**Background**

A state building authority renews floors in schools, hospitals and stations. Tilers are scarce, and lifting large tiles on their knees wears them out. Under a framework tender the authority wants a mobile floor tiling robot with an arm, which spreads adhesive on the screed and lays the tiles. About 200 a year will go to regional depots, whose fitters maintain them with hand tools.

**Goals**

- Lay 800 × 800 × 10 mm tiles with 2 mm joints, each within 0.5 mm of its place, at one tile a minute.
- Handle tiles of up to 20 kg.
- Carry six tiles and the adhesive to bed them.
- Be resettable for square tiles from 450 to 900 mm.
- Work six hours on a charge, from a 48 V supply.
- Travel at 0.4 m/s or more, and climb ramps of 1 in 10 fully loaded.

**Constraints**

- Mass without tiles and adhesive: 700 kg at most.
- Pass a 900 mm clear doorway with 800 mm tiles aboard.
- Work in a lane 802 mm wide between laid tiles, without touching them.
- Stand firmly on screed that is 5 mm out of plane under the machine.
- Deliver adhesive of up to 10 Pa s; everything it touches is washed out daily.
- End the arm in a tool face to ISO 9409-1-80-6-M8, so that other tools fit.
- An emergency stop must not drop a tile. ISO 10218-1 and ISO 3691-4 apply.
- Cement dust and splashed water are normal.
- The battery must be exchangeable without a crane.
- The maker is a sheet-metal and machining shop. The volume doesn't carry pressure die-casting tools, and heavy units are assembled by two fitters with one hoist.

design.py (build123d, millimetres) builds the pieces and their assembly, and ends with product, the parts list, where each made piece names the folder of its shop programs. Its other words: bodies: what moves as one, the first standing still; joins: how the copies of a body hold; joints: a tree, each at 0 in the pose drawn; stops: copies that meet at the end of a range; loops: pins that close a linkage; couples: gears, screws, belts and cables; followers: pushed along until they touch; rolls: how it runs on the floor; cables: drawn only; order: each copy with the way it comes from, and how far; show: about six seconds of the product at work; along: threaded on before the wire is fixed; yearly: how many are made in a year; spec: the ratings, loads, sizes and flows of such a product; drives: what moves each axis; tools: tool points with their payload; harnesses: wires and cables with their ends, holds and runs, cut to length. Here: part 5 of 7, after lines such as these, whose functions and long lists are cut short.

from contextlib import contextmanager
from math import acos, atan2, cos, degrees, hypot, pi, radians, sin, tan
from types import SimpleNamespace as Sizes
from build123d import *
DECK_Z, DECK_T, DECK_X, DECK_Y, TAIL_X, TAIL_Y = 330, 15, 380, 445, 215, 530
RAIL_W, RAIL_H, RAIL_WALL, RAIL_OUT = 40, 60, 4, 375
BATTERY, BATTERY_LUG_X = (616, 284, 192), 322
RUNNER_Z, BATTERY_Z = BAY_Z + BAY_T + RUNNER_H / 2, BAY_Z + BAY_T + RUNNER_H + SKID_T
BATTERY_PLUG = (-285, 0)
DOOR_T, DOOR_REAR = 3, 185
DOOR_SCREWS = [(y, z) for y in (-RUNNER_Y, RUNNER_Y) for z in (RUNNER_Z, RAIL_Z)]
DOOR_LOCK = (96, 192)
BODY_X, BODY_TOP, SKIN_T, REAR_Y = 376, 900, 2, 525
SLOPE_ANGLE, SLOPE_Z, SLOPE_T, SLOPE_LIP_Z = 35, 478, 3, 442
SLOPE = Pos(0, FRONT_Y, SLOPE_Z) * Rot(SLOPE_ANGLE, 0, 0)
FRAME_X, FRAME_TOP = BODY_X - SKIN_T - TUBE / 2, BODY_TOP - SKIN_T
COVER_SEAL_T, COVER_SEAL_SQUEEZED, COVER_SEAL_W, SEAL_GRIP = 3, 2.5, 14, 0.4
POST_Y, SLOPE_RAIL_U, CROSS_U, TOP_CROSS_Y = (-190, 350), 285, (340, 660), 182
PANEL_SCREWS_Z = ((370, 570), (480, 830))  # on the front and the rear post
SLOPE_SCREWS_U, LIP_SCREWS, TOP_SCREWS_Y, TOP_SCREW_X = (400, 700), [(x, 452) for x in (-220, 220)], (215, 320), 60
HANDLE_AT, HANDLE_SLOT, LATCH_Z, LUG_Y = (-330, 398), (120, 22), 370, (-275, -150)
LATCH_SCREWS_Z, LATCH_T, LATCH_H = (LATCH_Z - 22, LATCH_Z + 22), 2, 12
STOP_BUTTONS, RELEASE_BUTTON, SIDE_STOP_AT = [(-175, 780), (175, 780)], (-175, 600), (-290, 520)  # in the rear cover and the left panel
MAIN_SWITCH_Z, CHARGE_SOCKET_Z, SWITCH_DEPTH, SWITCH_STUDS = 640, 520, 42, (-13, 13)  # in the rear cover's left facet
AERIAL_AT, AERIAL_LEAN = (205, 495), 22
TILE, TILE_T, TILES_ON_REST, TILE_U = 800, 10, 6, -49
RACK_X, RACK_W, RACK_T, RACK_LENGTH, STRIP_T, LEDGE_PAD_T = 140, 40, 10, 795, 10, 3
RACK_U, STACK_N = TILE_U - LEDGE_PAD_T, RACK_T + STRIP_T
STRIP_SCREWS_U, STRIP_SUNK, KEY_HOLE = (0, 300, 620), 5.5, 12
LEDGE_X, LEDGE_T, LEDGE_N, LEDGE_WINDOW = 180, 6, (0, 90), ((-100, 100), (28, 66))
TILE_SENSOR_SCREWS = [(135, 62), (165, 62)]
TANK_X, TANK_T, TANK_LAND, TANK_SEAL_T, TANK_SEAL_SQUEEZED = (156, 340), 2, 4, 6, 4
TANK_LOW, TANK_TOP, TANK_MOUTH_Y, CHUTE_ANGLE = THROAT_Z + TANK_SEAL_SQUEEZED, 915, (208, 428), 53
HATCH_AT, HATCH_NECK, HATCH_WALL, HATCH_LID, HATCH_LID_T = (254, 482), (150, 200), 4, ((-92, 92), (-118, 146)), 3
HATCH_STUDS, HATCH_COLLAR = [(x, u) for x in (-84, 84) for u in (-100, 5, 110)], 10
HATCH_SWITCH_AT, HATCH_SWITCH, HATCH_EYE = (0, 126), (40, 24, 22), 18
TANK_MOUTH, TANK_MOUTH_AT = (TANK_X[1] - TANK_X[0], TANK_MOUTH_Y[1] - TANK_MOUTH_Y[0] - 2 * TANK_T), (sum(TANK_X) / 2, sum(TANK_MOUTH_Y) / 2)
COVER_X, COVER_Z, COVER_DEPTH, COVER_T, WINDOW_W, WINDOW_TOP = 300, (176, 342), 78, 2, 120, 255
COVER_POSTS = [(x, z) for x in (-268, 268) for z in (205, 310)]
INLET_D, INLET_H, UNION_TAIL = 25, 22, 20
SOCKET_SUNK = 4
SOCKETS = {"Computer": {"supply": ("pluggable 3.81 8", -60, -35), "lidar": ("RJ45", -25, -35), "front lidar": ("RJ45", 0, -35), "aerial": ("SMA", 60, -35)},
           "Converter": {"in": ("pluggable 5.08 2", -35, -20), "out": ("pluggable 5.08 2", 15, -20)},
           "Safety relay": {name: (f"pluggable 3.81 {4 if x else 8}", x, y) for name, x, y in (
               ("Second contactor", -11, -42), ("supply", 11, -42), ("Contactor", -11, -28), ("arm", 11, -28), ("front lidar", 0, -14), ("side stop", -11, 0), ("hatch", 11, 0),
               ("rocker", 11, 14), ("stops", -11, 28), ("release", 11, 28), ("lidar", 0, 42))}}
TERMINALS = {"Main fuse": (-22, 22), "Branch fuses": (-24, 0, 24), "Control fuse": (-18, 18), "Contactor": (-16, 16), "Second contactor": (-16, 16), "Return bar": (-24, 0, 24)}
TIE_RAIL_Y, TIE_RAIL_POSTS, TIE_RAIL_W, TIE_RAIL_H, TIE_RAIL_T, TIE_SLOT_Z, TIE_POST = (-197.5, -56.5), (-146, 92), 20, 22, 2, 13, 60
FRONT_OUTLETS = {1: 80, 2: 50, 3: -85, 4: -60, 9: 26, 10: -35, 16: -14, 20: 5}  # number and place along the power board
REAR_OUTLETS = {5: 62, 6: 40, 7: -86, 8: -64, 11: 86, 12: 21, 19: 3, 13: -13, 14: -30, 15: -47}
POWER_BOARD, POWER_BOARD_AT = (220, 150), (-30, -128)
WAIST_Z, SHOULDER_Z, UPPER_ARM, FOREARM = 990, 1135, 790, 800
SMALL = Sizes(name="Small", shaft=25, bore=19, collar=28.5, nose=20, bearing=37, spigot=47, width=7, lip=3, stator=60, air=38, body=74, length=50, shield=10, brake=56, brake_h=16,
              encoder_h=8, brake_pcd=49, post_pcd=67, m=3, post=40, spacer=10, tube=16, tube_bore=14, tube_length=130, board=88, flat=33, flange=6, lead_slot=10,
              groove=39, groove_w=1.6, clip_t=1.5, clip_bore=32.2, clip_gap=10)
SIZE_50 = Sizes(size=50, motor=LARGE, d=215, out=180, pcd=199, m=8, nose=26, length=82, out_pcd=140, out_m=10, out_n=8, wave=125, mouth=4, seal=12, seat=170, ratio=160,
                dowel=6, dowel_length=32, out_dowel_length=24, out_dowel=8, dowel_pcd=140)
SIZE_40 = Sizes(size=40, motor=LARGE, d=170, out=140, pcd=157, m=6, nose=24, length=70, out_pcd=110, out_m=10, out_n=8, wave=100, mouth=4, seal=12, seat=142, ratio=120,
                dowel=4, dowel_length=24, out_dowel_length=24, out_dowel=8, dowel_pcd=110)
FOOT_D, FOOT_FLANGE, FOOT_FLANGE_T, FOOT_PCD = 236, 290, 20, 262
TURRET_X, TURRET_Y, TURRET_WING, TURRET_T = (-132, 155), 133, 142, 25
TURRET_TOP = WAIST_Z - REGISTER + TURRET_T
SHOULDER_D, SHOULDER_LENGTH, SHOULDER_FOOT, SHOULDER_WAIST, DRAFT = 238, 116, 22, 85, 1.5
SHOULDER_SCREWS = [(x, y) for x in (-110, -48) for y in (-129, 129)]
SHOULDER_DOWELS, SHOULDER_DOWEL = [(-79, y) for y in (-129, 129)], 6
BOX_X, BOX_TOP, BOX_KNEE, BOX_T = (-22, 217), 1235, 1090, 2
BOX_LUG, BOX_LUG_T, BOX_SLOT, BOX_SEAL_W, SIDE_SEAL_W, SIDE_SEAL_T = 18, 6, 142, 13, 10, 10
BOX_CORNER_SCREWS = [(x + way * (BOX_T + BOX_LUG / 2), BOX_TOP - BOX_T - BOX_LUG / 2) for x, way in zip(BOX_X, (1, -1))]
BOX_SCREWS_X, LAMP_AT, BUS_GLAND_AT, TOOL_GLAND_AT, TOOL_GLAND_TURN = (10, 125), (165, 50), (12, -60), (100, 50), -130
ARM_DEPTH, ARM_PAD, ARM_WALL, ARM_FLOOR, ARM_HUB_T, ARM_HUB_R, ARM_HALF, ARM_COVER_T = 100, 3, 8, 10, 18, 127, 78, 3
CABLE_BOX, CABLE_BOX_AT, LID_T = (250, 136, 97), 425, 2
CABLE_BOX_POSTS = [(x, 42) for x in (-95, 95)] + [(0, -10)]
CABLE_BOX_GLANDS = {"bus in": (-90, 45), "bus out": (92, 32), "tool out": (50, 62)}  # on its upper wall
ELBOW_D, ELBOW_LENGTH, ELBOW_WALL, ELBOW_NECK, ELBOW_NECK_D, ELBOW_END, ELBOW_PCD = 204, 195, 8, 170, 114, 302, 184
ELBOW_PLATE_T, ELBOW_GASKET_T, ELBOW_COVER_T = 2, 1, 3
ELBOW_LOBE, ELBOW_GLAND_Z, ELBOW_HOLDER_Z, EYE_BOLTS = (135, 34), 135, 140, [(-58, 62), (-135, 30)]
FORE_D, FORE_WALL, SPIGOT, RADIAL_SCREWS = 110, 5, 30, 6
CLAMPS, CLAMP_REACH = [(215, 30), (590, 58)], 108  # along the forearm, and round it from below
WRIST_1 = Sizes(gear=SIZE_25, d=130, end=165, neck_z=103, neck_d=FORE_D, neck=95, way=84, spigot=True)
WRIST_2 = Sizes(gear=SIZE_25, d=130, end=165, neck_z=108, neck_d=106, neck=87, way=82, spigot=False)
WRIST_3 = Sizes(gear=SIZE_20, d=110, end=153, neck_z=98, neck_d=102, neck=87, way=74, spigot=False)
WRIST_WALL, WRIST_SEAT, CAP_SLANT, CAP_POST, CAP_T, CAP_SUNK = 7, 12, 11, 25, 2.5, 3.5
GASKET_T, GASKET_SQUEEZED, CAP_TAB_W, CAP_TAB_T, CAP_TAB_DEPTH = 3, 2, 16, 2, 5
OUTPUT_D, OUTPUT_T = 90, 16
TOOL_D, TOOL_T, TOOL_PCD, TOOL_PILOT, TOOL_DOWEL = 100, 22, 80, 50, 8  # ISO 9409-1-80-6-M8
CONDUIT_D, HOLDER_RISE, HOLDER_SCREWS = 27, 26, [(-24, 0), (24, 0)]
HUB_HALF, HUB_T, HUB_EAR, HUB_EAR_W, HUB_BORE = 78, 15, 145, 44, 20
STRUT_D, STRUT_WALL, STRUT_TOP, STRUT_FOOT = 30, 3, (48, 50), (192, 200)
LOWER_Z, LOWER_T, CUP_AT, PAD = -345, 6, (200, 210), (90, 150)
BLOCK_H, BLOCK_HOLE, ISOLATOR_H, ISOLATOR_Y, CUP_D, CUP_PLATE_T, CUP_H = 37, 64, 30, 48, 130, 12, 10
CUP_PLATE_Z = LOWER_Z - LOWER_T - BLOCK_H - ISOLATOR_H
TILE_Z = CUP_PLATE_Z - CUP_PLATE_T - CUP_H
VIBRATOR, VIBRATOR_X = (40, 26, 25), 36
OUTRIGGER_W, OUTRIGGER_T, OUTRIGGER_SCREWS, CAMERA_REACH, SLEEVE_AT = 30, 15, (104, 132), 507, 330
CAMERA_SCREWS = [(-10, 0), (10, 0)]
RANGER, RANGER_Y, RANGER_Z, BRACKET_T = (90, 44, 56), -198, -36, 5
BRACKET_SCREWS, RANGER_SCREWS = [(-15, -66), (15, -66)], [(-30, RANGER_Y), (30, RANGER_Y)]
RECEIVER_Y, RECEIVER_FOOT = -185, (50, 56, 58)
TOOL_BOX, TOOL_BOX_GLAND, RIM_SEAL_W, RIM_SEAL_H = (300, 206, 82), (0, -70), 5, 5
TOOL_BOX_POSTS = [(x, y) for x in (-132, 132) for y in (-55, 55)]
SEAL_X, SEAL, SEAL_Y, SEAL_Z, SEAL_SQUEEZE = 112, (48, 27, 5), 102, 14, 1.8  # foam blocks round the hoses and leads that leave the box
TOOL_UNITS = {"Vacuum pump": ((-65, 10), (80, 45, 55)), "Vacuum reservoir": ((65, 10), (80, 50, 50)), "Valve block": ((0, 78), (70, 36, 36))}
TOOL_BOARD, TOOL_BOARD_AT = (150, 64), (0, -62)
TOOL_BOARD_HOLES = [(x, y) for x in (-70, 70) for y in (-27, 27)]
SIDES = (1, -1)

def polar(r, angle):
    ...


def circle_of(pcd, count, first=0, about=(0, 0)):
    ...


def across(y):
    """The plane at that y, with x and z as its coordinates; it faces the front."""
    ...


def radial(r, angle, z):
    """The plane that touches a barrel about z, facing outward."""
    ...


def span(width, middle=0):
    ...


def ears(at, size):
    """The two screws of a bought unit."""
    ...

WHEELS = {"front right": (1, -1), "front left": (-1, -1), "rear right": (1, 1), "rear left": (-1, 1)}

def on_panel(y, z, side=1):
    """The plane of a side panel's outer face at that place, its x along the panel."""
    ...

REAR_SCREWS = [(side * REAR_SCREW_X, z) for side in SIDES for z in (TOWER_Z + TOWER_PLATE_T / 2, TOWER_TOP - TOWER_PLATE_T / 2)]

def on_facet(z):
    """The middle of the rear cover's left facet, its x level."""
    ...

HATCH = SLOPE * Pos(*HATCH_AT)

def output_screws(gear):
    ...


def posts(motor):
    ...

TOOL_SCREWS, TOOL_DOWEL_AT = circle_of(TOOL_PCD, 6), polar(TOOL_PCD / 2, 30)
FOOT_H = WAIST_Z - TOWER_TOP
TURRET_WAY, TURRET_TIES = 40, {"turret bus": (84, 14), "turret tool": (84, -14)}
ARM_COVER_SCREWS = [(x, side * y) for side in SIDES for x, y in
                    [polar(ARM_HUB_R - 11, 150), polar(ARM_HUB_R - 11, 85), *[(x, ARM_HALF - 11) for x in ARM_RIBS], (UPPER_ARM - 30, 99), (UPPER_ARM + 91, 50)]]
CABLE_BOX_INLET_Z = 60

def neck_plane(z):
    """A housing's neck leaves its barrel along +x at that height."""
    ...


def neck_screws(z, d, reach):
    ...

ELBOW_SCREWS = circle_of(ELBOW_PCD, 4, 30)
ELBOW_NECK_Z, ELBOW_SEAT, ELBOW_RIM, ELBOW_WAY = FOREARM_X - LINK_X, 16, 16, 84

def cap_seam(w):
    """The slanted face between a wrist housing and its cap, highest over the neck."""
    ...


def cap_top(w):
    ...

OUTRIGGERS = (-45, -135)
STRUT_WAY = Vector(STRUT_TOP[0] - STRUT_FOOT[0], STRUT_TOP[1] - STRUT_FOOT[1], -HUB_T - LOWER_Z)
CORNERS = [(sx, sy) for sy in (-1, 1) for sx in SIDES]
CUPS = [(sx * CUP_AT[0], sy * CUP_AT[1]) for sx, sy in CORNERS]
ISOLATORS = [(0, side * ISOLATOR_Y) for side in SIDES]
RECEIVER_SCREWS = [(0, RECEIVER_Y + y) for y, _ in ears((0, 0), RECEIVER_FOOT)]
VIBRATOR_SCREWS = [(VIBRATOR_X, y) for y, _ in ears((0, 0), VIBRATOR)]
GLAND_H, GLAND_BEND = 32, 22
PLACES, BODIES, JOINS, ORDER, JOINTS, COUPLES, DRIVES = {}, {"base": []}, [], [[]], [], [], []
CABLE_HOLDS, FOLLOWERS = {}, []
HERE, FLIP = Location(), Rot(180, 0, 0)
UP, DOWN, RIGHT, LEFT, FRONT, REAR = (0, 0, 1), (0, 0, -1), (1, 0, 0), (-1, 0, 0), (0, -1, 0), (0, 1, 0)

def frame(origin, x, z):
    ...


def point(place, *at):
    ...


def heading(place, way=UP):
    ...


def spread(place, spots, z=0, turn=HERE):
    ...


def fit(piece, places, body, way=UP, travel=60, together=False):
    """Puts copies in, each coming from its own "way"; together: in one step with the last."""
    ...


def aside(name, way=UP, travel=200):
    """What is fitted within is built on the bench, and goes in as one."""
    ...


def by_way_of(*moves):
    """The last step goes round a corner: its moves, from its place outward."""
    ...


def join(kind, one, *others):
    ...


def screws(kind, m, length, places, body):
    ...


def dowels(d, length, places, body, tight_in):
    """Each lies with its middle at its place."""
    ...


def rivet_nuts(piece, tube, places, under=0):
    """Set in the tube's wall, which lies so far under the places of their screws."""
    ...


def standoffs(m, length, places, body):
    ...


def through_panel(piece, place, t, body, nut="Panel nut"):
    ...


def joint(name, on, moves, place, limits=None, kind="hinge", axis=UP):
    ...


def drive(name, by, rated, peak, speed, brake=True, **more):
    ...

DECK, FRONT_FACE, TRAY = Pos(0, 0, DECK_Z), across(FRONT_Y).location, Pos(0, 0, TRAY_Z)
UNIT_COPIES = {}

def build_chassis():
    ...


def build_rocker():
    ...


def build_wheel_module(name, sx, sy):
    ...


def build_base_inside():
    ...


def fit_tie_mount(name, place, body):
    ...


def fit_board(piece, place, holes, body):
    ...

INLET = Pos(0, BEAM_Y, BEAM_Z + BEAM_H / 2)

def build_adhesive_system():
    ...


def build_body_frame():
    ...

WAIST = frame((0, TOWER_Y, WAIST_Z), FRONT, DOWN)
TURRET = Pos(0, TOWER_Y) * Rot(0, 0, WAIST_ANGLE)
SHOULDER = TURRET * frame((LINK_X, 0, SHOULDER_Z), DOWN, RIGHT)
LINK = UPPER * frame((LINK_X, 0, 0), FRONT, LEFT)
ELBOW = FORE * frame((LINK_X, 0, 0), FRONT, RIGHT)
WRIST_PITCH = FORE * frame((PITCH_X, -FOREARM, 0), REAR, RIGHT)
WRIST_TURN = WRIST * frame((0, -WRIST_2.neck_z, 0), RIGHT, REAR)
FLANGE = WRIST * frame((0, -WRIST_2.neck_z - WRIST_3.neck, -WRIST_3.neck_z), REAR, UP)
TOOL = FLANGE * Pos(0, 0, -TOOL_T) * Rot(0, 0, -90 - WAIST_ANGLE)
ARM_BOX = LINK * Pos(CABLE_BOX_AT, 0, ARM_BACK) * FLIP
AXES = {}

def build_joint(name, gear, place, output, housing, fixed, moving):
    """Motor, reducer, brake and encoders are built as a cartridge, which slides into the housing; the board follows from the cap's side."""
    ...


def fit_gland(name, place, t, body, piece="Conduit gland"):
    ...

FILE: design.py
def build_arm():
    with aside("waist", UP, 220):
        build_joint("waist", SIZE_50, WAIST, TURRET * Pos(0, 0, WAIST_Z) * FLIP, "Arm foot", "base", "turret")
    screws("Cap", 12, 35, spread(WAIST, circle_of(FOOT_PCD, 8), FOOT_H - FOOT_FLANGE_T, FLIP), "base")
    turret = fit("Turret plate", TURRET * Pos(0, 0, TURRET_TOP - TURRET_T), "turret")
    screws("Cap", 10, 30, spread(TURRET, output_screws(SIZE_50), TURRET_TOP - 11), "turret")
    for name, at in TURRET_TIES.items():
        fit_tie_mount(name, TURRET * Pos(*at, TURRET_TOP) * Rot(0, 0, -90), "turret")
    dowels(SHOULDER_DOWEL, 32, spread(TURRET, SHOULDER_DOWELS, TURRET_TOP), "turret", turret)
    with aside("shoulder"):
        build_joint("shoulder", SIZE_50, SHOULDER, LINK * FLIP, "Shoulder housing", "turret", "upper arm")
    screws("Cap", 10, 40, spread(TURRET, SHOULDER_SCREWS, TURRET_TOP + SHOULDER_FOOT), "turret")
    fit("Upper arm", LINK, "upper arm")
    screws("Cap", 10, 35, spread(LINK, output_screws(SIZE_50), ARM_HUB_T - 2), "upper arm")
    standoffs(5, CABLE_BOX[2] - LID_T, spread(ARM_BOX, CABLE_BOX_POSTS), "upper arm")
    with aside("elbow", heading(ELBOW)):
        build_joint("elbow", SIZE_40, ELBOW, LINK * Pos(UPPER_ARM, 0) * FLIP, "Elbow housing", "forearm", "upper arm")
    screws("Cap", 10, 35, spread(LINK * Pos(UPPER_ARM, 0), output_screws(SIZE_40), ARM_HUB_T - 2), "upper arm")
    fit("Upper arm cover", LINK * Pos(0, 0, ARM_DEPTH), "upper arm")
    screws("Button", 5, 12, spread(LINK, ARM_COVER_SCREWS, ARM_DEPTH + ARM_COVER_T), "upper arm")
    fit("Eye bolt", [ELBOW * radial(ELBOW_D / 2, *at).location for at in EYE_BOLTS], "forearm")
    fit_gland("elbow", ELBOW * radial(ELBOW_D / 2, 180, ELBOW_GLAND_Z).location, 0, "forearm")
    holder = ELBOW * radial(ELBOW_D / 2, 90, ELBOW_HOLDER_Z).location
    CABLE_HOLDS["elbow side"] = fit("Conduit holder", holder, "forearm"), holder
    screws("Button", 5, 12, spread(holder, HOLDER_SCREWS, 4), "forearm")
    tube = ELBOW * neck_plane(ELBOW_NECK_Z).location
    join("glue", "Elbow housing-1", fit("Forearm tube", tube * Pos(0, 0, ELBOW_NECK), "forearm"))
    screws("Sunk", 5, 12, [ELBOW * p.location for p in neck_screws(ELBOW_NECK_Z, FORE_D, ELBOW_NECK + SPIGOT / 2)], "forearm")
    for k, (along, angle) in enumerate(CLAMPS):
        place = tube * Pos(0, 0, along) * Rot(0, 0, angle - 90)
        join("clamp", fit("Band clamp", place, "forearm", travel=520), "Forearm tube-1")
        CABLE_HOLDS[f"band {k + 1}"] = fit("Band holder", place, "forearm", together=True), place
    chain = (("wrist pitch", WRIST_1, WRIST_PITCH, "Pitch housing", "forearm", "wrist"), ("wrist turn", WRIST_2, WRIST_TURN, "Turn housing", "wrist", "hand"),
             ("flange", WRIST_3, FLANGE, "Flange housing", "hand", "gripper"))
    outputs = [place * neck_plane(w.neck_z).location * Pos(0, 0, w.neck) for _, w, place, *_ in chain[1:]] + [TOOL * Pos(0, 0, TOOL_T)]
    for (name, w, place, housing, fixed, moving), output in zip(chain, outputs):
        with aside(name, heading(place, LEFT)):
            build_joint(name, w.gear, place, output, housing, fixed, moving)
            fit("Tool flange" if w is WRIST_3 else "Output flange", output, moving, DOWN)
            screws("Cap", w.gear.out_m, 20, spread(output, output_screws(w.gear), 10 - TOOL_T if w is WRIST_3 else 6 - OUTPUT_T, FLIP), moving)
        reach = w.neck + (SPIGOT if w.spigot else -OUTPUT_T) / 2
        screws("Sunk", 5, 12 if w.spigot else 16, [place * p.location for p in neck_screws(w.neck_z, w.neck_d, reach)], fixed)
    join("glue", "Pitch housing-1", "Forearm tube-1")


LOWER = TOOL * Pos(0, 0, LOWER_Z)
FEET = [TOOL * Pos(x, y, CUP_PLATE_Z) * Rot(0, 0, 0 if x > 0 else 180) for x, y in CUPS]
CAMERAS = [TOOL * Pos(*polar(CAMERA_REACH, angle)) * Rot(0, 0, angle + 45) for angle in OUTRIGGERS]


def strut_place(sx, sy):
    way = Vector(sx * STRUT_WAY.X, sy * STRUT_WAY.Y, STRUT_WAY.Z)
    return LOWER * frame((sx * STRUT_FOOT[0], sy * STRUT_FOOT[1], 0), way.cross(Vector(UP)), way)


def build_gripper():
    with aside("gripper", DOWN, 60):
        lower = fit("Lower frame", LOWER, "gripper")
        struts = fit("Strut", [strut_place(*corner) for corner in CORNERS], "gripper", FRONT)
        join("weld", lower, *struts)
        join("weld", hub := fit("Gripper hub", TOOL, "gripper"), *struts)
        join("press", hub, fit("Centring plug", TOOL, "gripper"))
        dowels(TOOL_DOWEL, 24, [TOOL * Pos(*TOOL_DOWEL_AT, 12 - HUB_T)], "gripper", hub)
        for foot in FEET:
            with aside(f"foot {FEET.index(foot) + 1}", DOWN):
                fit("Cup plate", foot, "gripper")
                fit("Suction cup", foot * Pos(0, 0, -CUP_PLATE_T), "gripper", DOWN)
                fit("Hose elbow", foot, "gripper")
                fit("Vibrator", foot * Pos(VIBRATOR_X, 0) * Rot(0, 0, 90), "gripper")
                screws("Locking cap", 4, 12, spread(foot, VIBRATOR_SCREWS, 3), "gripper")
                fit("Isolator", spread(foot, ISOLATORS), "gripper")
                fit("Foot block", foot * Pos(0, 0, ISOLATOR_H + BLOCK_H), "gripper")
            screws("Locking cap", 6, 50, spread(foot, ISOLATORS, LOWER_Z - CUP_PLATE_Z), "gripper")
        join("glue", lower, fit("Gripper box seal", LOWER, "gripper"))
        for unit, (at, size) in TOOL_UNITS.items():
            fit(unit, LOWER * Pos(*at), "gripper")
            screws("Cap", 4, 8, spread(LOWER, ears(at, size), 3), "gripper")
        fit("Receiver foot", LOWER * Pos(0, RECEIVER_Y) * Rot(0, 0, 90), "gripper")
        fit("Receiver head", LOWER * Pos(0, RECEIVER_Y), "gripper", together=True)
        screws("Cap", 4, 8, spread(LOWER, RECEIVER_SCREWS, 3), "gripper")
        for sx, sy in CORNERS:
            place = LOWER * frame((sx * SEAL_X, sy * SEAL_Y, 0), (sx, 0, 0), (0, -sx, 0))
            join("glue", lower, seal := fit("Rear cable seal" if sy > 0 else "Front cable seal", place, "gripper", REAR, 30))
            CABLE_HOLDS[sx, sy] = seal, place
        fit_board("Tool board", LOWER * Pos(*TOOL_BOARD_AT), TOOL_BOARD_HOLES, "gripper")
        standoffs(5, TOOL_BOX[2] - LID_T, spread(LOWER, TOOL_BOX_POSTS), "gripper")
        for angle, camera in zip(OUTRIGGERS, CAMERAS):
            bar = TOOL * Rot(0, 0, angle)
            fit("Outrigger", bar, "gripper")
            screws("Button", 6, 30, [bar * Pos(r, 0, OUTRIGGER_T) for r in OUTRIGGER_SCREWS], "gripper")
            fit("Cable sleeve", bar * Pos(SLEEVE_AT, 0), "gripper", RIGHT, 260)
            screws("Cap", 4, 12, bar * Pos(SLEEVE_AT, 0, OUTRIGGER_T + 3), "gripper")
            fit("Camera hood", camera, "gripper", DOWN)
            fit("Camera", camera, "gripper", DOWN, 190)
            fit("Ring light", camera, "gripper", together=True)
            screws("Cap", 4, 25, spread(bar * Pos(CAMERA_REACH, 0), CAMERA_SCREWS, OUTRIGGER_T), "gripper")
        with aside("range sensor"):
            fit("Range sensor", TOOL, "gripper")
            fit("Sensor bracket", TOOL, "gripper")
            screws("Cap", 4, 12, spread(TOOL, RANGER_SCREWS, RANGER_Z + BRACKET_T), "gripper")
        screws("Button", 5, 16, spread(TOOL, BRACKET_SCREWS, BRACKET_T), "gripper")
    screws("Cap", 8, 30, spread(TOOL, TOOL_SCREWS, -HUB_T, FLIP), "gripper")

def close_arm():
    length, width, height = CABLE_BOX
    with aside("cable box", heading(ARM_BOX), 120):
        fit("Cable box", ARM_BOX, "upper arm")
        for name, at in CABLE_BOX_GLANDS.items():
            fit_gland(name, ARM_BOX * across(-width / 2).location * Pos(*at), LID_T, "upper arm")
        fit_gland("tool in", ARM_BOX * frame((-length / 2, -25, CABLE_BOX_INLET_Z), UP, LEFT), LID_T, "upper arm")
    screws("Button", 5, 12, spread(ARM_BOX, CABLE_BOX_POSTS, height), "upper arm")
    wall = TURRET * frame((BOX_X[0], 0, SHOULDER_Z), REAR, RIGHT)
    on_side = lambda side, spots, depth=BOX_T: [TURRET * frame((x, side * (TURRET_Y + depth), z), RIGHT, (0, side, 0)) for x, z in spots]
    low_screws = [(x, TURRET_TOP - TURRET_T / 2) for x in BOX_SCREWS_X]
    with aside("shoulder box", UP, 300):
        join("weld", hood := fit("Shoulder box", TURRET, "turret"), back := fit("Shoulder box wall", wall, "turret", DOWN))
        for side in SIDES:
            join("weld", hood, *fit("Shoulder box lug", on_side(side, BOX_CORNER_SCREWS, -BOX_LUG_T), "turret"))
        join("glue", back, fit("Shoulder box seal", wall * Pos(0, 0, -GASKET_T), "turret", DOWN))
        through_panel("Status lamp", TURRET * Pos(*LAMP_AT, BOX_TOP), BOX_T, "turret")
        fit_gland("bus", TURRET * Pos(*BUS_GLAND_AT, BOX_TOP), BOX_T, "turret")
        fit_gland("tool", TURRET * Pos(*TOOL_GLAND_AT, BOX_TOP) * Rot(0, 0, TOOL_GLAND_TURN), BOX_T, "turret", "Conduit elbow")
        with aside("rear box side", heading(TURRET, REAR), 60):
            join("glue", fit("Shoulder box side", TURRET * across(TURRET_Y + BOX_T).location, "turret", DOWN), fit("Shoulder box side seal", TURRET * across(TURRET_Y).location, "turret"))
        screws("Button", 5, 12, on_side(1, BOX_CORNER_SCREWS), "turret")
    screws("Button", 5, 12, on_side(1, low_screws), "turret")
    # The box is wired through its open front
    with aside("front box side", heading(TURRET, FRONT), 20):
        join("glue", fit("Shoulder box side", TURRET * across(-TURRET_Y).location, "turret"), fit("Shoulder box side seal", TURRET * across(SIDE_SEAL_T - TURRET_Y).location, "turret", DOWN))
    screws("Button", 5, 12, on_side(-1, BOX_CORNER_SCREWS + low_screws), "turret")
    with aside("gripper box", UP, 70):
        box = fit("Gripper box", LOWER, "gripper")
        join("weld", box, *fit("Gripper box end", [LOWER * frame((side * (TOOL_BOX[0] / 2 - LID_T), 0, 0), (0, side, 0), (side, 0, 0)) for side in SIDES], "gripper"))
        fit_gland("gripper", LOWER * Pos(*TOOL_BOX_GLAND, TOOL_BOX[2]), LID_T, "gripper")
    by_way_of((0, 0, TOOL_BOX[2]), (400, 0, 0))
    screws("Button", 5, 12, spread(LOWER, TOOL_BOX_POSTS, TOOL_BOX[2]), "gripper")
    for cap, w, place, body in (("Wrist cap", WRIST_1, WRIST_PITCH, "forearm"), ("Wrist cap", WRIST_2, WRIST_TURN, "wrist"), ("Flange cap", WRIST_3, FLANGE, "hand")):
        fit(f"{cap} gasket", place * cap_seam(w).location, body)
        by_way_of(Vector(heading(place)) * 70)
        fit(cap, place, body, travel=70)
        screws("Cap", 3, 8, spread(place, posts(SMALL), cap_top(w) - CAP_SUNK), body)
    cover_z = ELBOW_LENGTH + ELBOW_PLATE_T + ELBOW_GASKET_T
    join("glue", "Elbow housing-1", fit("Elbow cover plate", ELBOW * Pos(0, 0, ELBOW_LENGTH), "forearm", travel=120))
    fit("Elbow gasket", ELBOW * Pos(0, 0, ELBOW_LENGTH + ELBOW_PLATE_T), "forearm", travel=120)
    fit("Elbow cover", ELBOW * Pos(0, 0, cover_z), "forearm", travel=120)
    screws("Cap", 5, 16, spread(ELBOW, ELBOW_SCREWS, cover_z + ELBOW_COVER_T), "forearm")


LEDGE = SLOPE * across(RACK_U).location
*BUTTONS, RELEASE = [frame((x, REAR_Y, z), RIGHT, REAR) for x, z in (*STOP_BUTTONS, RELEASE_BUTTON)]
HATCH_GUARD = HATCH * Pos(*HATCH_SWITCH_AT, -SLOPE_T) * FLIP
SIDE_STOP = on_panel(*SIDE_STOP_AT, -1).location
MAIN_SWITCH, CHARGE_SOCKET = (on_facet(z).location for z in (MAIN_SWITCH_Z, CHARGE_SOCKET_Z))


def close_body():
    top_screws = rivet_nuts("Rivet nut M5", "Cross tube-3", [Pos(side * TOP_SCREW_X, TOP_CROSS_Y, BODY_TOP) for side in SIDES], SKIN_T)
    slope_screws, rack_screws = [], []
    for k, (side, cross_u) in enumerate(zip(SIDES, CROSS_U), 1):
        top_screws += rivet_nuts("Rivet nut M5", f"Top rail-{k}", [Pos(side * FRAME_X, y, BODY_TOP) for y in TOP_SCREWS_Y], SKIN_T)
        slope_screws += rivet_nuts("Rivet nut M5", f"Slope rail-{k}", [SLOPE * Pos(side * FRAME_X, u) for u in SLOPE_SCREWS_U], SLOPE_T)
        rack_screws += rivet_nuts("Rivet nut M6", f"Cross tube-{k}", [SLOPE * Pos(x, cross_u, RACK_T) for x in span(2 * RACK_X)], SLOPE_T + RACK_T)
    fit("Slide cover", FRONT_FACE, "base", travel=200)
    screws("Button", 5, 12, spread(FRONT_FACE, COVER_POSTS, COVER_DEPTH), "base")
    # The union's nut swages a ferrule on to the tube, and unscrews for washing
    join("crimp", fit("Inlet union", INLET * Pos(0, 0, INLET_H), "spreader", travel=25), "Spreader inlet-1")
    with aside("rear cover", REAR):
        fit("Rear cover", HERE, "base")
        for place in BUTTONS:
            through_panel("Stop button", place, SKIN_T, "base")
        through_panel("Release button", RELEASE, SKIN_T, "base")
        fit("Main switch", MAIN_SWITCH, "base", DOWN)
        fit("Panel nut", MAIN_SWITCH, "base")
        through_panel("Charge socket", CHARGE_SOCKET, SKIN_T, "base", "Gland nut")
    screws("Button", 5, 12, [frame((x, REAR_Y, z), RIGHT, REAR) for x, z in REAR_SCREWS], "base")
    with aside("right top cover", UP, 30):
        join("glue", cover := fit("Right top cover", Pos(0, 0, FRAME_TOP), "base"), fit("Cover seal", Pos(0, 0, BODY_TOP), "base"))
        through_panel("Aerial", Pos(*AERIAL_AT, BODY_TOP), SKIN_T, "base")
    by_way_of((0, 0, 30), (420, 0, 0))
    with aside("left top cover", LEFT, 420):
        turned_over = Pos(0, 0, BODY_TOP) * Rot(0, 180, 0)
        join("glue", fit("Left top cover", turned_over, "base"), fit("Cover seal", turned_over * Pos(0, 0, -COVER_SEAL_T), "base", DOWN))
    screws("Button", 5, 16, top_screws, "base")
    join("glue", cover, fit("Mouth seal", Pos(*TANK_MOUTH_AT, BODY_TOP), "base", travel=30))
    join("rests", fit("Tank lid", Pos(*TANK_MOUTH_AT, TANK_TOP), "base", travel=30), "Tank floor-1", "Tank roof-1", "Inner tank side-1", "Outer tank side-1")
    with aside("slope sheet", heading(SLOPE), 100):
        join("weld", fit("Slope sheet", HERE, "base"), *fit("Hatch stud", spread(HATCH, HATCH_STUDS), "base"))
        fit("Hatch switch", HATCH_GUARD, "base")
        screws("Cap", 4, 6, spread(HATCH_GUARD, ears((0, 0), HATCH_SWITCH), 3), "base")
    screws("Button", 5, 16, slope_screws, "base")
    screws("Button", 5, 12, spread(FRONT_FACE, LIP_SCREWS, SLOPE_T), "base")
    with aside("hatch lid", heading(SLOPE), 40):
        join("glue", fit("Hatch gasket", HATCH, "base"), fit("Hatch lid", HATCH * Pos(0, 0, TANK_SEAL_SQUEEZED), "base"))
    fit("Hatch nut", spread(HATCH, HATCH_STUDS, TANK_SEAL_SQUEEZED + HATCH_LID_T), "base", travel=20)
    with aside("tile rack", heading(SLOPE), 60):
        ledge = fit("Tile ledge", LEDGE, "base")
        join("weld", ledge, *fit("Tile rail", [SLOPE * Pos(side * RACK_X, 0, RACK_T / 2) for side in SIDES], "base"))
        join("glue", ledge, pad := fit("Ledge pad", LEDGE * Pos(0, STACK_N + TILES_ON_REST * TILE_T / 2, -LEDGE_PAD_T / 2), "base", DOWN))
        strips = fit("Tile strip", [SLOPE * Pos(side * RACK_X, 0, RACK_T) for side in SIDES], "base")
        screws("Locking cap", 5, 12, [SLOPE * Pos(side * RACK_X, u, STACK_N - STRIP_SUNK) for side in SIDES for u in STRIP_SCREWS_U], "base")
        fit("Tile sensor", LEDGE * Pos(0, 0, LEDGE_T), "base")
        screws("Cap", 4, 8, spread(LEDGE, TILE_SENSOR_SCREWS, LEDGE_T + 3), "base")
    screws("Cap", 6, 25, rack_screws, "base")
    by_way_of(Vector(heading(SLOPE)) * 80)
    for k, (side, name) in enumerate(zip(SIDES, ("Right panel", "Left panel")), 1):
        handle = on_panel(*HANDLE_AT, side).location
        handle_screws = [(end * (HANDLE_SLOT[0] / 2 + 7), 0) for end in SIDES]
        latch, panel_screws = on_panel(POST_Y[1], LATCH_Z, side).location, []
        rivet_nuts("Rivet nut M6", f"Rear post-{k}", [latch], SKIN_T)
        for post, y, heights in zip(("Front post", "Rear post"), POST_Y, PANEL_SCREWS_Z):
            panel_screws += rivet_nuts("Rivet nut M5", f"{post}-{k}", [on_panel(y, z, side).location for z in heights], SKIN_T)
        with aside(name.lower(), (side, 0, 0)):
            join("weld", panel := fit(name, HERE, "base"), *fit("Panel lug", [on_panel(y, DECK_Z, side).location for y in LUG_Y], "base"))
            fit("Panel handle", handle, "base")
            screws("Button", 3, 8, spread(handle, handle_screws, 2), "base")
            fit("Handle nut", spread(handle, handle_screws, -SKIN_T, FLIP), "base", travel=10)
            latch_screws = rivet_nuts("Short rivet nut M5", panel, spread(latch, [(0, z - LATCH_Z) for z in LATCH_SCREWS_Z], LATCH_T), LATCH_T)
            fit("Panel latch", latch, "base")
            screws("Button", 5, 16, latch_screws, "base")
            if side < 0:
                through_panel("Stop button", SIDE_STOP, SKIN_T, "base")
        fit("Latch wing", latch * Pos(0, 0, LATCH_H), "base")
        screws("Button", 5, 16, panel_screws, "base")
    for k, (x, side) in enumerate(zip((RAIL_OUT, -RAIL_OUT - DOOR_T), SIDES), 1):
        outside = lambda y, z: frame((side * (RAIL_OUT + DOOR_T), y, z), UP, (side, 0, 0))
        door_screws = [outside(*spot) for spot in DOOR_SCREWS]
        rivet_nuts("Long rivet nut M6", f"Side rail-{k}", door_screws[1::2], DOOR_T)
        with aside(f"{'right' if side > 0 else 'left'} door", (side, 0, 0)):
            fit("Battery door", Plane.YZ.offset(x).location, "base")
            through_panel("Door knob", outside(*DOOR_LOCK), DOOR_T, "base")
        screws("Button", 6, 16, door_screws, "base")
    below = strips
    for k in range(TILES_ON_REST):
        join("rests", tile := fit("Tile", SLOPE * Pos(0, TILE_U + TILE / 2, STACK_N + k * TILE_T), "base", travel=40), pad, *below)
        below = [tile]
    fit("Tile", TOOL * Pos(0, 0, TILE_Z - TILE_T), "gripper", DOWN, 20)


build_chassis()
build_rocker()
TYRES = [build_wheel_module(name, *corner) for name, corner in WHEELS.items()]
build_base_inside()
build_adhesive_system()
build_body_frame()
build_arm()
build_gripper()
close_arm()
close_body()

# Shoulder, elbow and wrist turn go further as joints; their ranges here end where an outside conduit would be bent too tightly
# The arm leaves its lane only while the rocker is blocked, and the controller then holds the shoulder to its rated torque
# Brake and reducer together can grip to 1,680 N m, which would lift the wheels, so limits for reach and speed sideways are still to be set
# Rated and peak N m, degrees a second. Shoulder, elbow and wrist pitch count upward.
for name, on, moves, limits, ratings in (
        ("waist", "base", "turret", (-175, 220), (500, 800, 100)), ("shoulder", "turret", "upper arm", (-67, 118), (1090, 1530, 75)),
        ("elbow", "upper arm", "forearm", (-69, 121), (580, 800, 100)), ("wrist pitch", "forearm", "wrist", (-264, 51), (130, 217, 150)),
        ("wrist turn", "wrist", "hand", (-180, 45), (130, 217, 150)), ("flange", "hand", "gripper", (-180, 180), (60, 105, 180))):
    axis = AXES[name]
    joint(name, on, moves, axis.place * Pos(0, 0, axis.gear.nose + 10), limits, axis=DOWN)
    joint(f"{name} rotor", axis.fixed, f"{name} rotor", axis.base * Pos(0, 0, axis.motor.length / 2), axis=DOWN)
    COUPLES.append({"follows": f"{name} rotor", "drive": name, "ratio": axis.gear.ratio * (1 if axis.fixed == on else -1), "between": [axis.wave, axis.driven], "unit": True})
    drive(name, (axis.stator, axis.rotor), *ratings)

# ================================================================ wiring
# Rails
#   48 V battery, 80 A: battery, main fuse, main switch, then two contactors in series, and the converter behind a 10 A fuse; the return bar takes all minus leads.
#   Charging, 35 A: the socket lies between main fuse and main switch, so the robot charges switched off.
#   48 V arm, 60 A: branch fuse to the waist's board. The shoulder at its rating takes 42 A; the controller shares the 2.9 kW among the joints.
#   48 V drives, 40 A: branch fuse to the power board, which fuses each outlet. The chopper on J20 takes the braking energy when the contactors are open.
#   24 V controls, 10 A: converter to the power board. It stays on in a stop, so the cups keep their tile.
# CAN: three lines from the computer through J14, each a screened twisted pair with 120 ohm at both ends
#   Base, 500 kbit/s: ends on the power board, with drops under 1 m. Arm: through the six driver boards, ends at the last one's jumper. Gripper: ends on the tool board.
# Loads
#   Wheel, steering, slide and pump servos: driver and encoder are built in, with a brake for wheels and slides; one cable each from J1 to J11.
#   A wheel's cable ends on the slip ring in its steering axis, whose rotor is plugged into the servo once that is in its fork.
#   The pressure switch breaks the pump driver's enable line at 8 bar; 30 l/min of adhesive of 10 Pa s need 6.5 bar, 3 of them in the spreader.
#   Arm: supply (J1, J2) and signals (J8, J9) are looped from board to board; the elbow's board feeds the wrist from J10 behind a 15 A fuse, and from J9.
#   Each board has its joint's motor on J3, brake on J4, motor encoder on J5 and output encoder on J6; the shoulder's feeds the status lamp from J7.
#   Brake and lamp have a 1 A fuse on the board; the large brakes' 24 V are chopped from the supply.
#   J7 of waist and elbow, J10 of waist and shoulder, and J2 of the elbow and of the last joint stay free.
#   Gripper: 7.5 A at 24 V from J13, by a plug pair in the shoulder box, to the tool board, which fuses sensors, vibrators, and pump with valve.
#   Computer, safety controller and tile sensor: J14 to J16. The lidars' data and the aerial go to the computer.
#   Stop: three buttons on two channels, both lidars and the hatch switch go to the safety controller. It drops both contactors; a mirror contact that stays open bars a restart.
#   It also drops STOPA and STOPB, which hold two relays on each of the arm's six boards; either relay cuts the gate drivers' supply and the brake's feed, even while the arm feeds the bus.
#   Fields: the safety controller picks one of four in each lidar by two antivalent pairs, from the wheels' speed and steering angle and its own STOP outputs.
#   Ahead or astern, to the left, to the right: the way to be travelled, with the arm parked over the rack and braked. Laying, to 0.1 m/s: a closed band round the robot and the arm's reach.
#   The band leaves out the gripper's path, which nobody reaches without crossing it; after a trip, the travelling field must find that path clear before the arm restarts.
#   While the gripper stands in the front scan plane it shades a wedge over the laid tiles, so it moves there at 250 mm/s at most.
#   Rocker: the safety controller opens both rams' valves only while the wheels roll, with the arm in its lane.
#   Release: while its key is turned and held, the safety controller overrides the lidars, not the stop buttons, and the arm lifts its gripper straight up at 50 mm/s under power.
#   No line frees a brake whose motor isn't holding. Without power the arm is hoisted by a sling round the wrist, against the shoulder's slipping brake; the eye bolts carry only the loose arm.
FREE_LENGTHS = {
    "Waist brake leads": [85], "Waist motor encoder leads": [75], "Waist output encoder leads": [75], "Shoulder brake leads": [85], "Shoulder motor encoder leads": [75],
    "Shoulder output encoder leads": [75], "Elbow brake leads": [85], "Elbow motor encoder leads": [75], "Elbow output encoder leads": [75],
    "Wrist pitch motor leads": [125], "Wrist pitch brake leads": [75], "Wrist pitch motor encoder leads": [65], "Wrist pitch output encoder leads": [70],
    "Wrist turn motor leads": [125], "Wrist turn brake leads": [75], "Wrist turn motor encoder leads": [65], "Wrist turn output encoder leads": [70],
    "Flange motor leads": [125], "Flange brake leads": [75], "Flange motor encoder leads": [65], "Flange output encoder leads": [70],
    "Tool cable": [220, 520, 235, 665, 226, 412, 1160, 330], "Pump hose": [51], "Reservoir hose": [56], "Vacuum pump leads": [35], "Valve leads": [155],
    "Front right steering cable": [39, 215], "Front left steering cable": [39, 195], "Right slide cable": [39, 655], "Left slide cable": [39, 660],
    "Tile sensor cable": [45, 620], "Wrist bus": [70, 345], "Hand bus": [70, 355], "Main switch leads": [215, 300, 440, 425], "Control fuse link": [155],
    "Upper arm bus": [275, 240, 630, 250, 610, 260, 225], "Battery leads": [120, 120], "Charge leads": [300, 255, 355], "Contactor link": [86], "Branch fuse link": [165],
    "Drive supply": [155, 120], "Chopper leads": [40, 180], "Rear right steering cable": [39, 410], "Rear left steering cable": [39, 400], "Aerial cable": [200, 675],
    "Waist motor leads": [200], "Shoulder motor leads": [200], "Elbow motor leads": [200], "Arm supply": [100, 90, 435, 540], "Waist bus": [160, 175, 435, 205, 240],
    "Lamp leads": [90], "Tool supply": [47, 600, 435, 160], "Right camera cable": [165, 210, 345, 250], "Left camera cable": [165, 210, 345, 435],
    "Range sensor cable": [185, 160, 205], "Receiver cable": [185, 120], "Vibrator 1 leads": [100, 235], "Cup 1 hose": [245, 210], "Vibrator 2 leads": [95, 235],
    "Cup 2 hose": [245, 210], "Vibrator 3 leads": [220, 235], "Cup 3 hose": [115, 210], "Vibrator 4 leads": [220, 235], "Cup 4 hose": [115, 210], "Computer cable": [210],
    "Pressure switch leads": [210, 295, 135], "Converter input": [175, 245], "Converter output": [295], "Safety cable": [45, 290], "Contactor leads": [155],
    "Second contactor leads": [215], "Front right wheel cable": [39, 405], "Front right fork leads": [145], "Front left wheel cable": [39, 360],
    "Front left fork leads": [145], "Rear right wheel cable": [39, 350, 230], "Rear right fork leads": [145], "Rear left wheel cable": [39, 320, 245],
    "Rear left fork leads": [145], "Pump cable": [39, 410], "Level switch cable": [45, 350, 295], "Rocker lock leads": [305, 160, 290],
    "Lidar to safety relay": [220, 565, 250, 175], "Front lidar to safety relay": [555, 165], "Lidar to computer": [275, 560, 250, 175],
    "Front lidar to computer": [675, 170], "Stop circuit": [205, 375, 160, 440], "Side stop leads": [470, 225], "Release leads": [205, 400],
    "Arm signals": [54, 245, 230, 390], "Forearm bus": [155, 100, 955], "Hatch switch cable": [475, 300],
}
HARNESSES = []


def on_board(board, ref, **more):
    return {"board": board, "ref": f"J{ref}", **more}


def on_unit(copy, place, at, out, by="lead", row=None, **more):
    return {"on": copy, "by": by, "at": point(place, *at), "out": heading(place, out), **({"row": heading(place, row)} if row else {}), **more}


def tied(copy, place, at, along):
    return {"tie": copy, "at": point(place, *at), "along": heading(place, along)}


def gripped(name, at=(0, 0, GLAND_H / 2), along=UP):
    copy, place = CABLE_HOLDS[name]
    return {"by": copy, "at": point(place, *at), "along": heading(place, along)}


def on_mount(name, d, x=0):
    return tied(*CABLE_HOLDS[name], (x, 0, 9 + d / 2), REAR)


def led(place, *points):
    return [point(place, *at) for at in points]


def harness(name, after, ends, runs, usual_cover=None, **conductors):
    """A run lists the names of its ends and, between them, holds and points; a pair of a cover and such a list is covered."""
    holds, laid, lengths = {}, [], iter(FREE_LENGTHS.get(name, ()))
    for run in runs:
        cover, stations = run if isinstance(run, tuple) else (usual_cover, run)
        via = []
        for station in stations:
            if isinstance(station, dict):
                holds[key := next((k for k, hold in holds.items() if hold == station), f"hold {len(holds) + 1}")] = station
            via.append(key if isinstance(station, dict) else station)
            if not isinstance(station, list) and station is not stations[-1]:
                via.append(next(lengths, 0))
        laid.append({"via": via, "cover": cover} if cover else via)
    HARNESSES.append({"name": name, "after": after, "ends": ends, "holds": holds, "runs": laid, **conductors})


def pin_to_pin(cores):
    return [[net, f"a.{pin}", f"b.{pin}", size, amps] for pin, (net, size, amps) in enumerate(cores, 1)]


def leads(name, after, a, way, b, cores, cover=None):
    harness(name, after, {"a": a, "b": b}, [(cover, ["a", *way, "b"])], wires=pin_to_pin(cores))


def cable(name, after, a, way, b, kind, d, nets=(), amps=0):
    cores = [[net, str(pin), str(pin), colour, amps if pin < 3 else 0.1] for pin, (net, colour) in enumerate(zip(nets, ("brown", "blue", "white", "black", "yellow", "green", "grey", "pink")), 1)]
    harness(name, after, {"a": a, "b": b}, [["a", *way, "b"]], cables=[{"kind": kind, "d": d, "from": "a", "to": "b", **({"cores": cores} if cores else {})}])


def pair(plus, minus, size, amps):
    return [(plus, f"{size} red", amps), (minus, f"{size} black", amps)]


def can_pair(a, a_pins, b, b_pins, line="CAN"):
    """The pins of high, low and the screen's drain wire at both ends."""
    nets = [net if line == "CAN" else f"{line}{net[-1]}>{net}" for net in ("CANH", "CANL")] + ["GND"]
    cores = [[net, str(near), str(far), colour, 0.1] for net, near, far, colour in zip(nets, a_pins, b_pins, ("yellow", "green", "grey"))]
    return {"kind": "2x0.14 screened twisted pair robot cable, PTFE, with drain wire", "d": 2.8, "from": a, "to": b, "cores": cores}


def stop_lines(a, a_pins, b, b_pins):
    return [[net, f"{a}.{near}", f"{b}.{far}", "AWG26 silicone orange", 0.1] for net, near, far in zip(("STOPA", "STOPB"), a_pins, b_pins)]


LARGE_CAN, LARGE_STOP, SMALL_CAN, SMALL_STOP, SMALL_FEED, TOOL_CAN = (2, 4, 3), (1, 5), (4, 9, 10), (5, 8), (1, 2, 6, 7), (4, 6, 5)
POWER = "Power board-1"
SERVO_CABLES = {1: 7.2, 0.75: 6.6, 0.5: 5.9, 0.25: 5}  # mm2 and diameter


def on_rail(outlet, d):
    rail, outlets, y, side = ("Front", FRONT_OUTLETS, TIE_RAIL_Y[0], 1) if outlet in FRONT_OUTLETS else ("Rear", REAR_OUTLETS, TIE_RAIL_Y[1], -1)
    return tied(f"{rail} tie rail-1", TRAY, (POWER_BOARD_AT[0] + outlets[outlet], y + side * (TIE_RAIL_W + d) / 2, TIE_POST + TIE_SLOT_Z), UP)


def from_outlet(name, after, outlet, way, end, mm2, amps):
    d = SERVO_CABLES[mm2]
    cable(name, after, on_board(POWER, outlet, keyed="numbered sleeve"), [on_rail(outlet, d), *way], end, f"4x{mm2} screened robot cable", d, (f"OUT{outlet}", "GND", "CANH", "CANL"), amps)


def in_socket(unit, name):
    kind, x, y = SOCKETS[unit][name]
    return on_unit(*UNIT_COPIES[unit], (x, y, -SOCKET_SUNK), UP, kind, RIGHT, keyed="coding pins")


def on_terminal(unit, k, out, over=0):
    return on_unit(*UNIT_COPIES[unit], (TERMINALS[unit][k], 0, over), out, "ring M6", UP)


def wire_supply():
    after, heavy, amps = "@electrics", "AWG6 silicone", 80
    harness("Battery leads", after, {"a": on_unit("Battery-1", HERE, (*BATTERY_PLUG, BATTERY_Z + BATTERY[2] - SOCKET_SUNK), UP, "SB175", REAR),
                                     "plus": on_terminal("Main fuse", 0, LEFT), "minus": on_terminal("Return bar", 1, REAR)},
            [["a", [-280, 8, 360], "plus"], ["a", [-290, -20, 352], "minus"]],
            wires=[["BATTERY", "a.2", "plus.1", f"{heavy} red", amps], ["GND", "a.1", "minus.1", f"{heavy} black", amps]])
    studs = [on_unit("Main switch-1", MAIN_SWITCH, (x, 0, -SWITCH_DEPTH), REAR, "ring M6", UP) for x in SWITCH_STUDS]
    tie = on_mount("switch", 12)
    harness("Main switch leads", "@rear cover", {"fuse": on_terminal("Main fuse", 1, (-1, 0.5, 0)), "contactor": on_terminal("Contactor", 0, LEFT), "in": studs[1], "out": studs[0]},
            [["fuse", [-245, 45, 400], tie], ["contactor", [-285, -45, 425], [-300, 60, 420], tie], [tie, [-255, 410, 480], "in"], [tie, [-295, 395, 480], "out"]],
            wires=[["FUSED", "fuse.1", "in.1", f"{heavy} red", amps], ["SWITCHED", "out.1", "contactor.1", f"{heavy} red", amps]])
    tie = on_mount("charge", 12)
    harness("Charge leads", "@rear cover", {"plus": on_terminal("Main fuse", 1, (-0.2, 1, 0), 1.5), "minus": on_terminal("Return bar", 0, REAR, 1.5),
                                            "socket": on_unit("Charge socket-1", CHARGE_SOCKET, (0, 0, -12), DOWN, row=RIGHT, pitch=8)},
            [["plus", [-200, 42, 430], [-290, 60, 450], tie], ["minus", [-327, 40, 390], tie], [tie, [-290, 340, 490], "socket"]],
            wires=[["FUSED", "plus.1", "socket.1", f"{heavy} red", 35], ["GND", "minus.1", "socket.2", f"{heavy} black", 35]])
    leads("Control fuse link", after, on_terminal("Contactor", 0, (-0.2, 1, 0), 1.5), [[-235, -12, 408], [-268, -12, 392]], on_terminal("Control fuse", 0, LEFT), [("SWITCHED", f"{heavy} red", 6.5)])
    leads("Contactor link", after, on_terminal("Contactor", 1, FRONT), [], on_terminal("Second contactor", 1, REAR), [("LINK", f"{heavy} red", amps)])
    leads("Branch fuse link", after, on_terminal("Second contactor", 0, (-0.4, -1, 0)), [[-245, -245, 400], [-285, -255, 375]], on_terminal("Branch fuses", 1, FRONT), [("LIVE", f"{heavy} red", amps)])
    harness("Drive supply", after, {"a": on_board(POWER, 18), "plus": on_terminal("Branch fuses", 2, (0.2, 1, 0)), "minus": on_terminal("Return bar", 2, (1, -1, 0))},
            [["a", [-245, -142, 375], "plus"], ["a", [-225, -120, 372], "minus"]],
            wires=[["+48V", "a.2", "plus.1", "AWG8 silicone red", 40], ["GND", "a.1", "minus.1", "AWG8 silicone black", 40]])
    harness("Converter input", after, {"a": in_socket("Converter", "in"), "plus": on_terminal("Control fuse", 1, (1, 1, 0)), "minus": on_terminal("Return bar", 2, (0.3, 1, 0), 1.5)},
            [["a", [-185, 60, 440], [-152, 15, 410], "plus"], ["a", [-215, 58, 440], [-258, 25, 415], [-258, -30, 368], "minus"]],
            wires=[["CONTROL", "a.1", "plus.1", "AWG14 silicone red", 6.5], ["GND", "a.2", "minus.1", "AWG14 silicone black", 6.5]])
    leads("Converter output", after, in_socket("Converter", "out"), [[-152, 48, 430], [-147, -45, 415], [-125, -100, 405], [-80, -110, 405]], on_board(POWER, 17), pair("+24V", "GND", "AWG16 silicone", 10))
    cable("Computer cable", after, on_board(POWER, 14), [[-58, -60, 440], [-54, -15, 470]], in_socket("Computer", "supply"), "8x0.5 twisted pair cable", 7,
          ("OUT14", "GND", "CANH", "CANL", "ARMH", "ARML", "TOOLH", "TOOLL"), 2.5)
    from_outlet("Safety cable", after, 15, [[-75, -70, 492], [-100, -42, 500]], in_socket("Safety relay", "supply"), 0.25, 1)
    for k, (unit, way) in enumerate((("Contactor", [[-145, -22, 475], [-156, -38, 420]]), ("Second contactor", [[-135, -52, 480], [-156, -100, 450], [-154, -145, 405]])), 1):
        leads(f"{unit} leads", after, in_socket("Safety relay", unit), way, on_unit(*UNIT_COPIES[unit], (30, 18, -20), RIGHT),
              pair(f"COIL{k}", "GND", "AWG22", 0.4) + [(f"{net}{k}", "AWG22 orange", 0.1) for net in ("TEST", "MIRROR")], "twisted")
    harness("Chopper leads", after, {"a": on_board(POWER, 20, keyed="numbered sleeve"), "b": on_unit(*UNIT_COPIES["Brake chopper"], (-20, 12, 0), UP)},
            [["a", on_rail(20, 5.6), [-22, -215, 480], "b"]], wires=twin_feed(18, 2, "OUT20"))
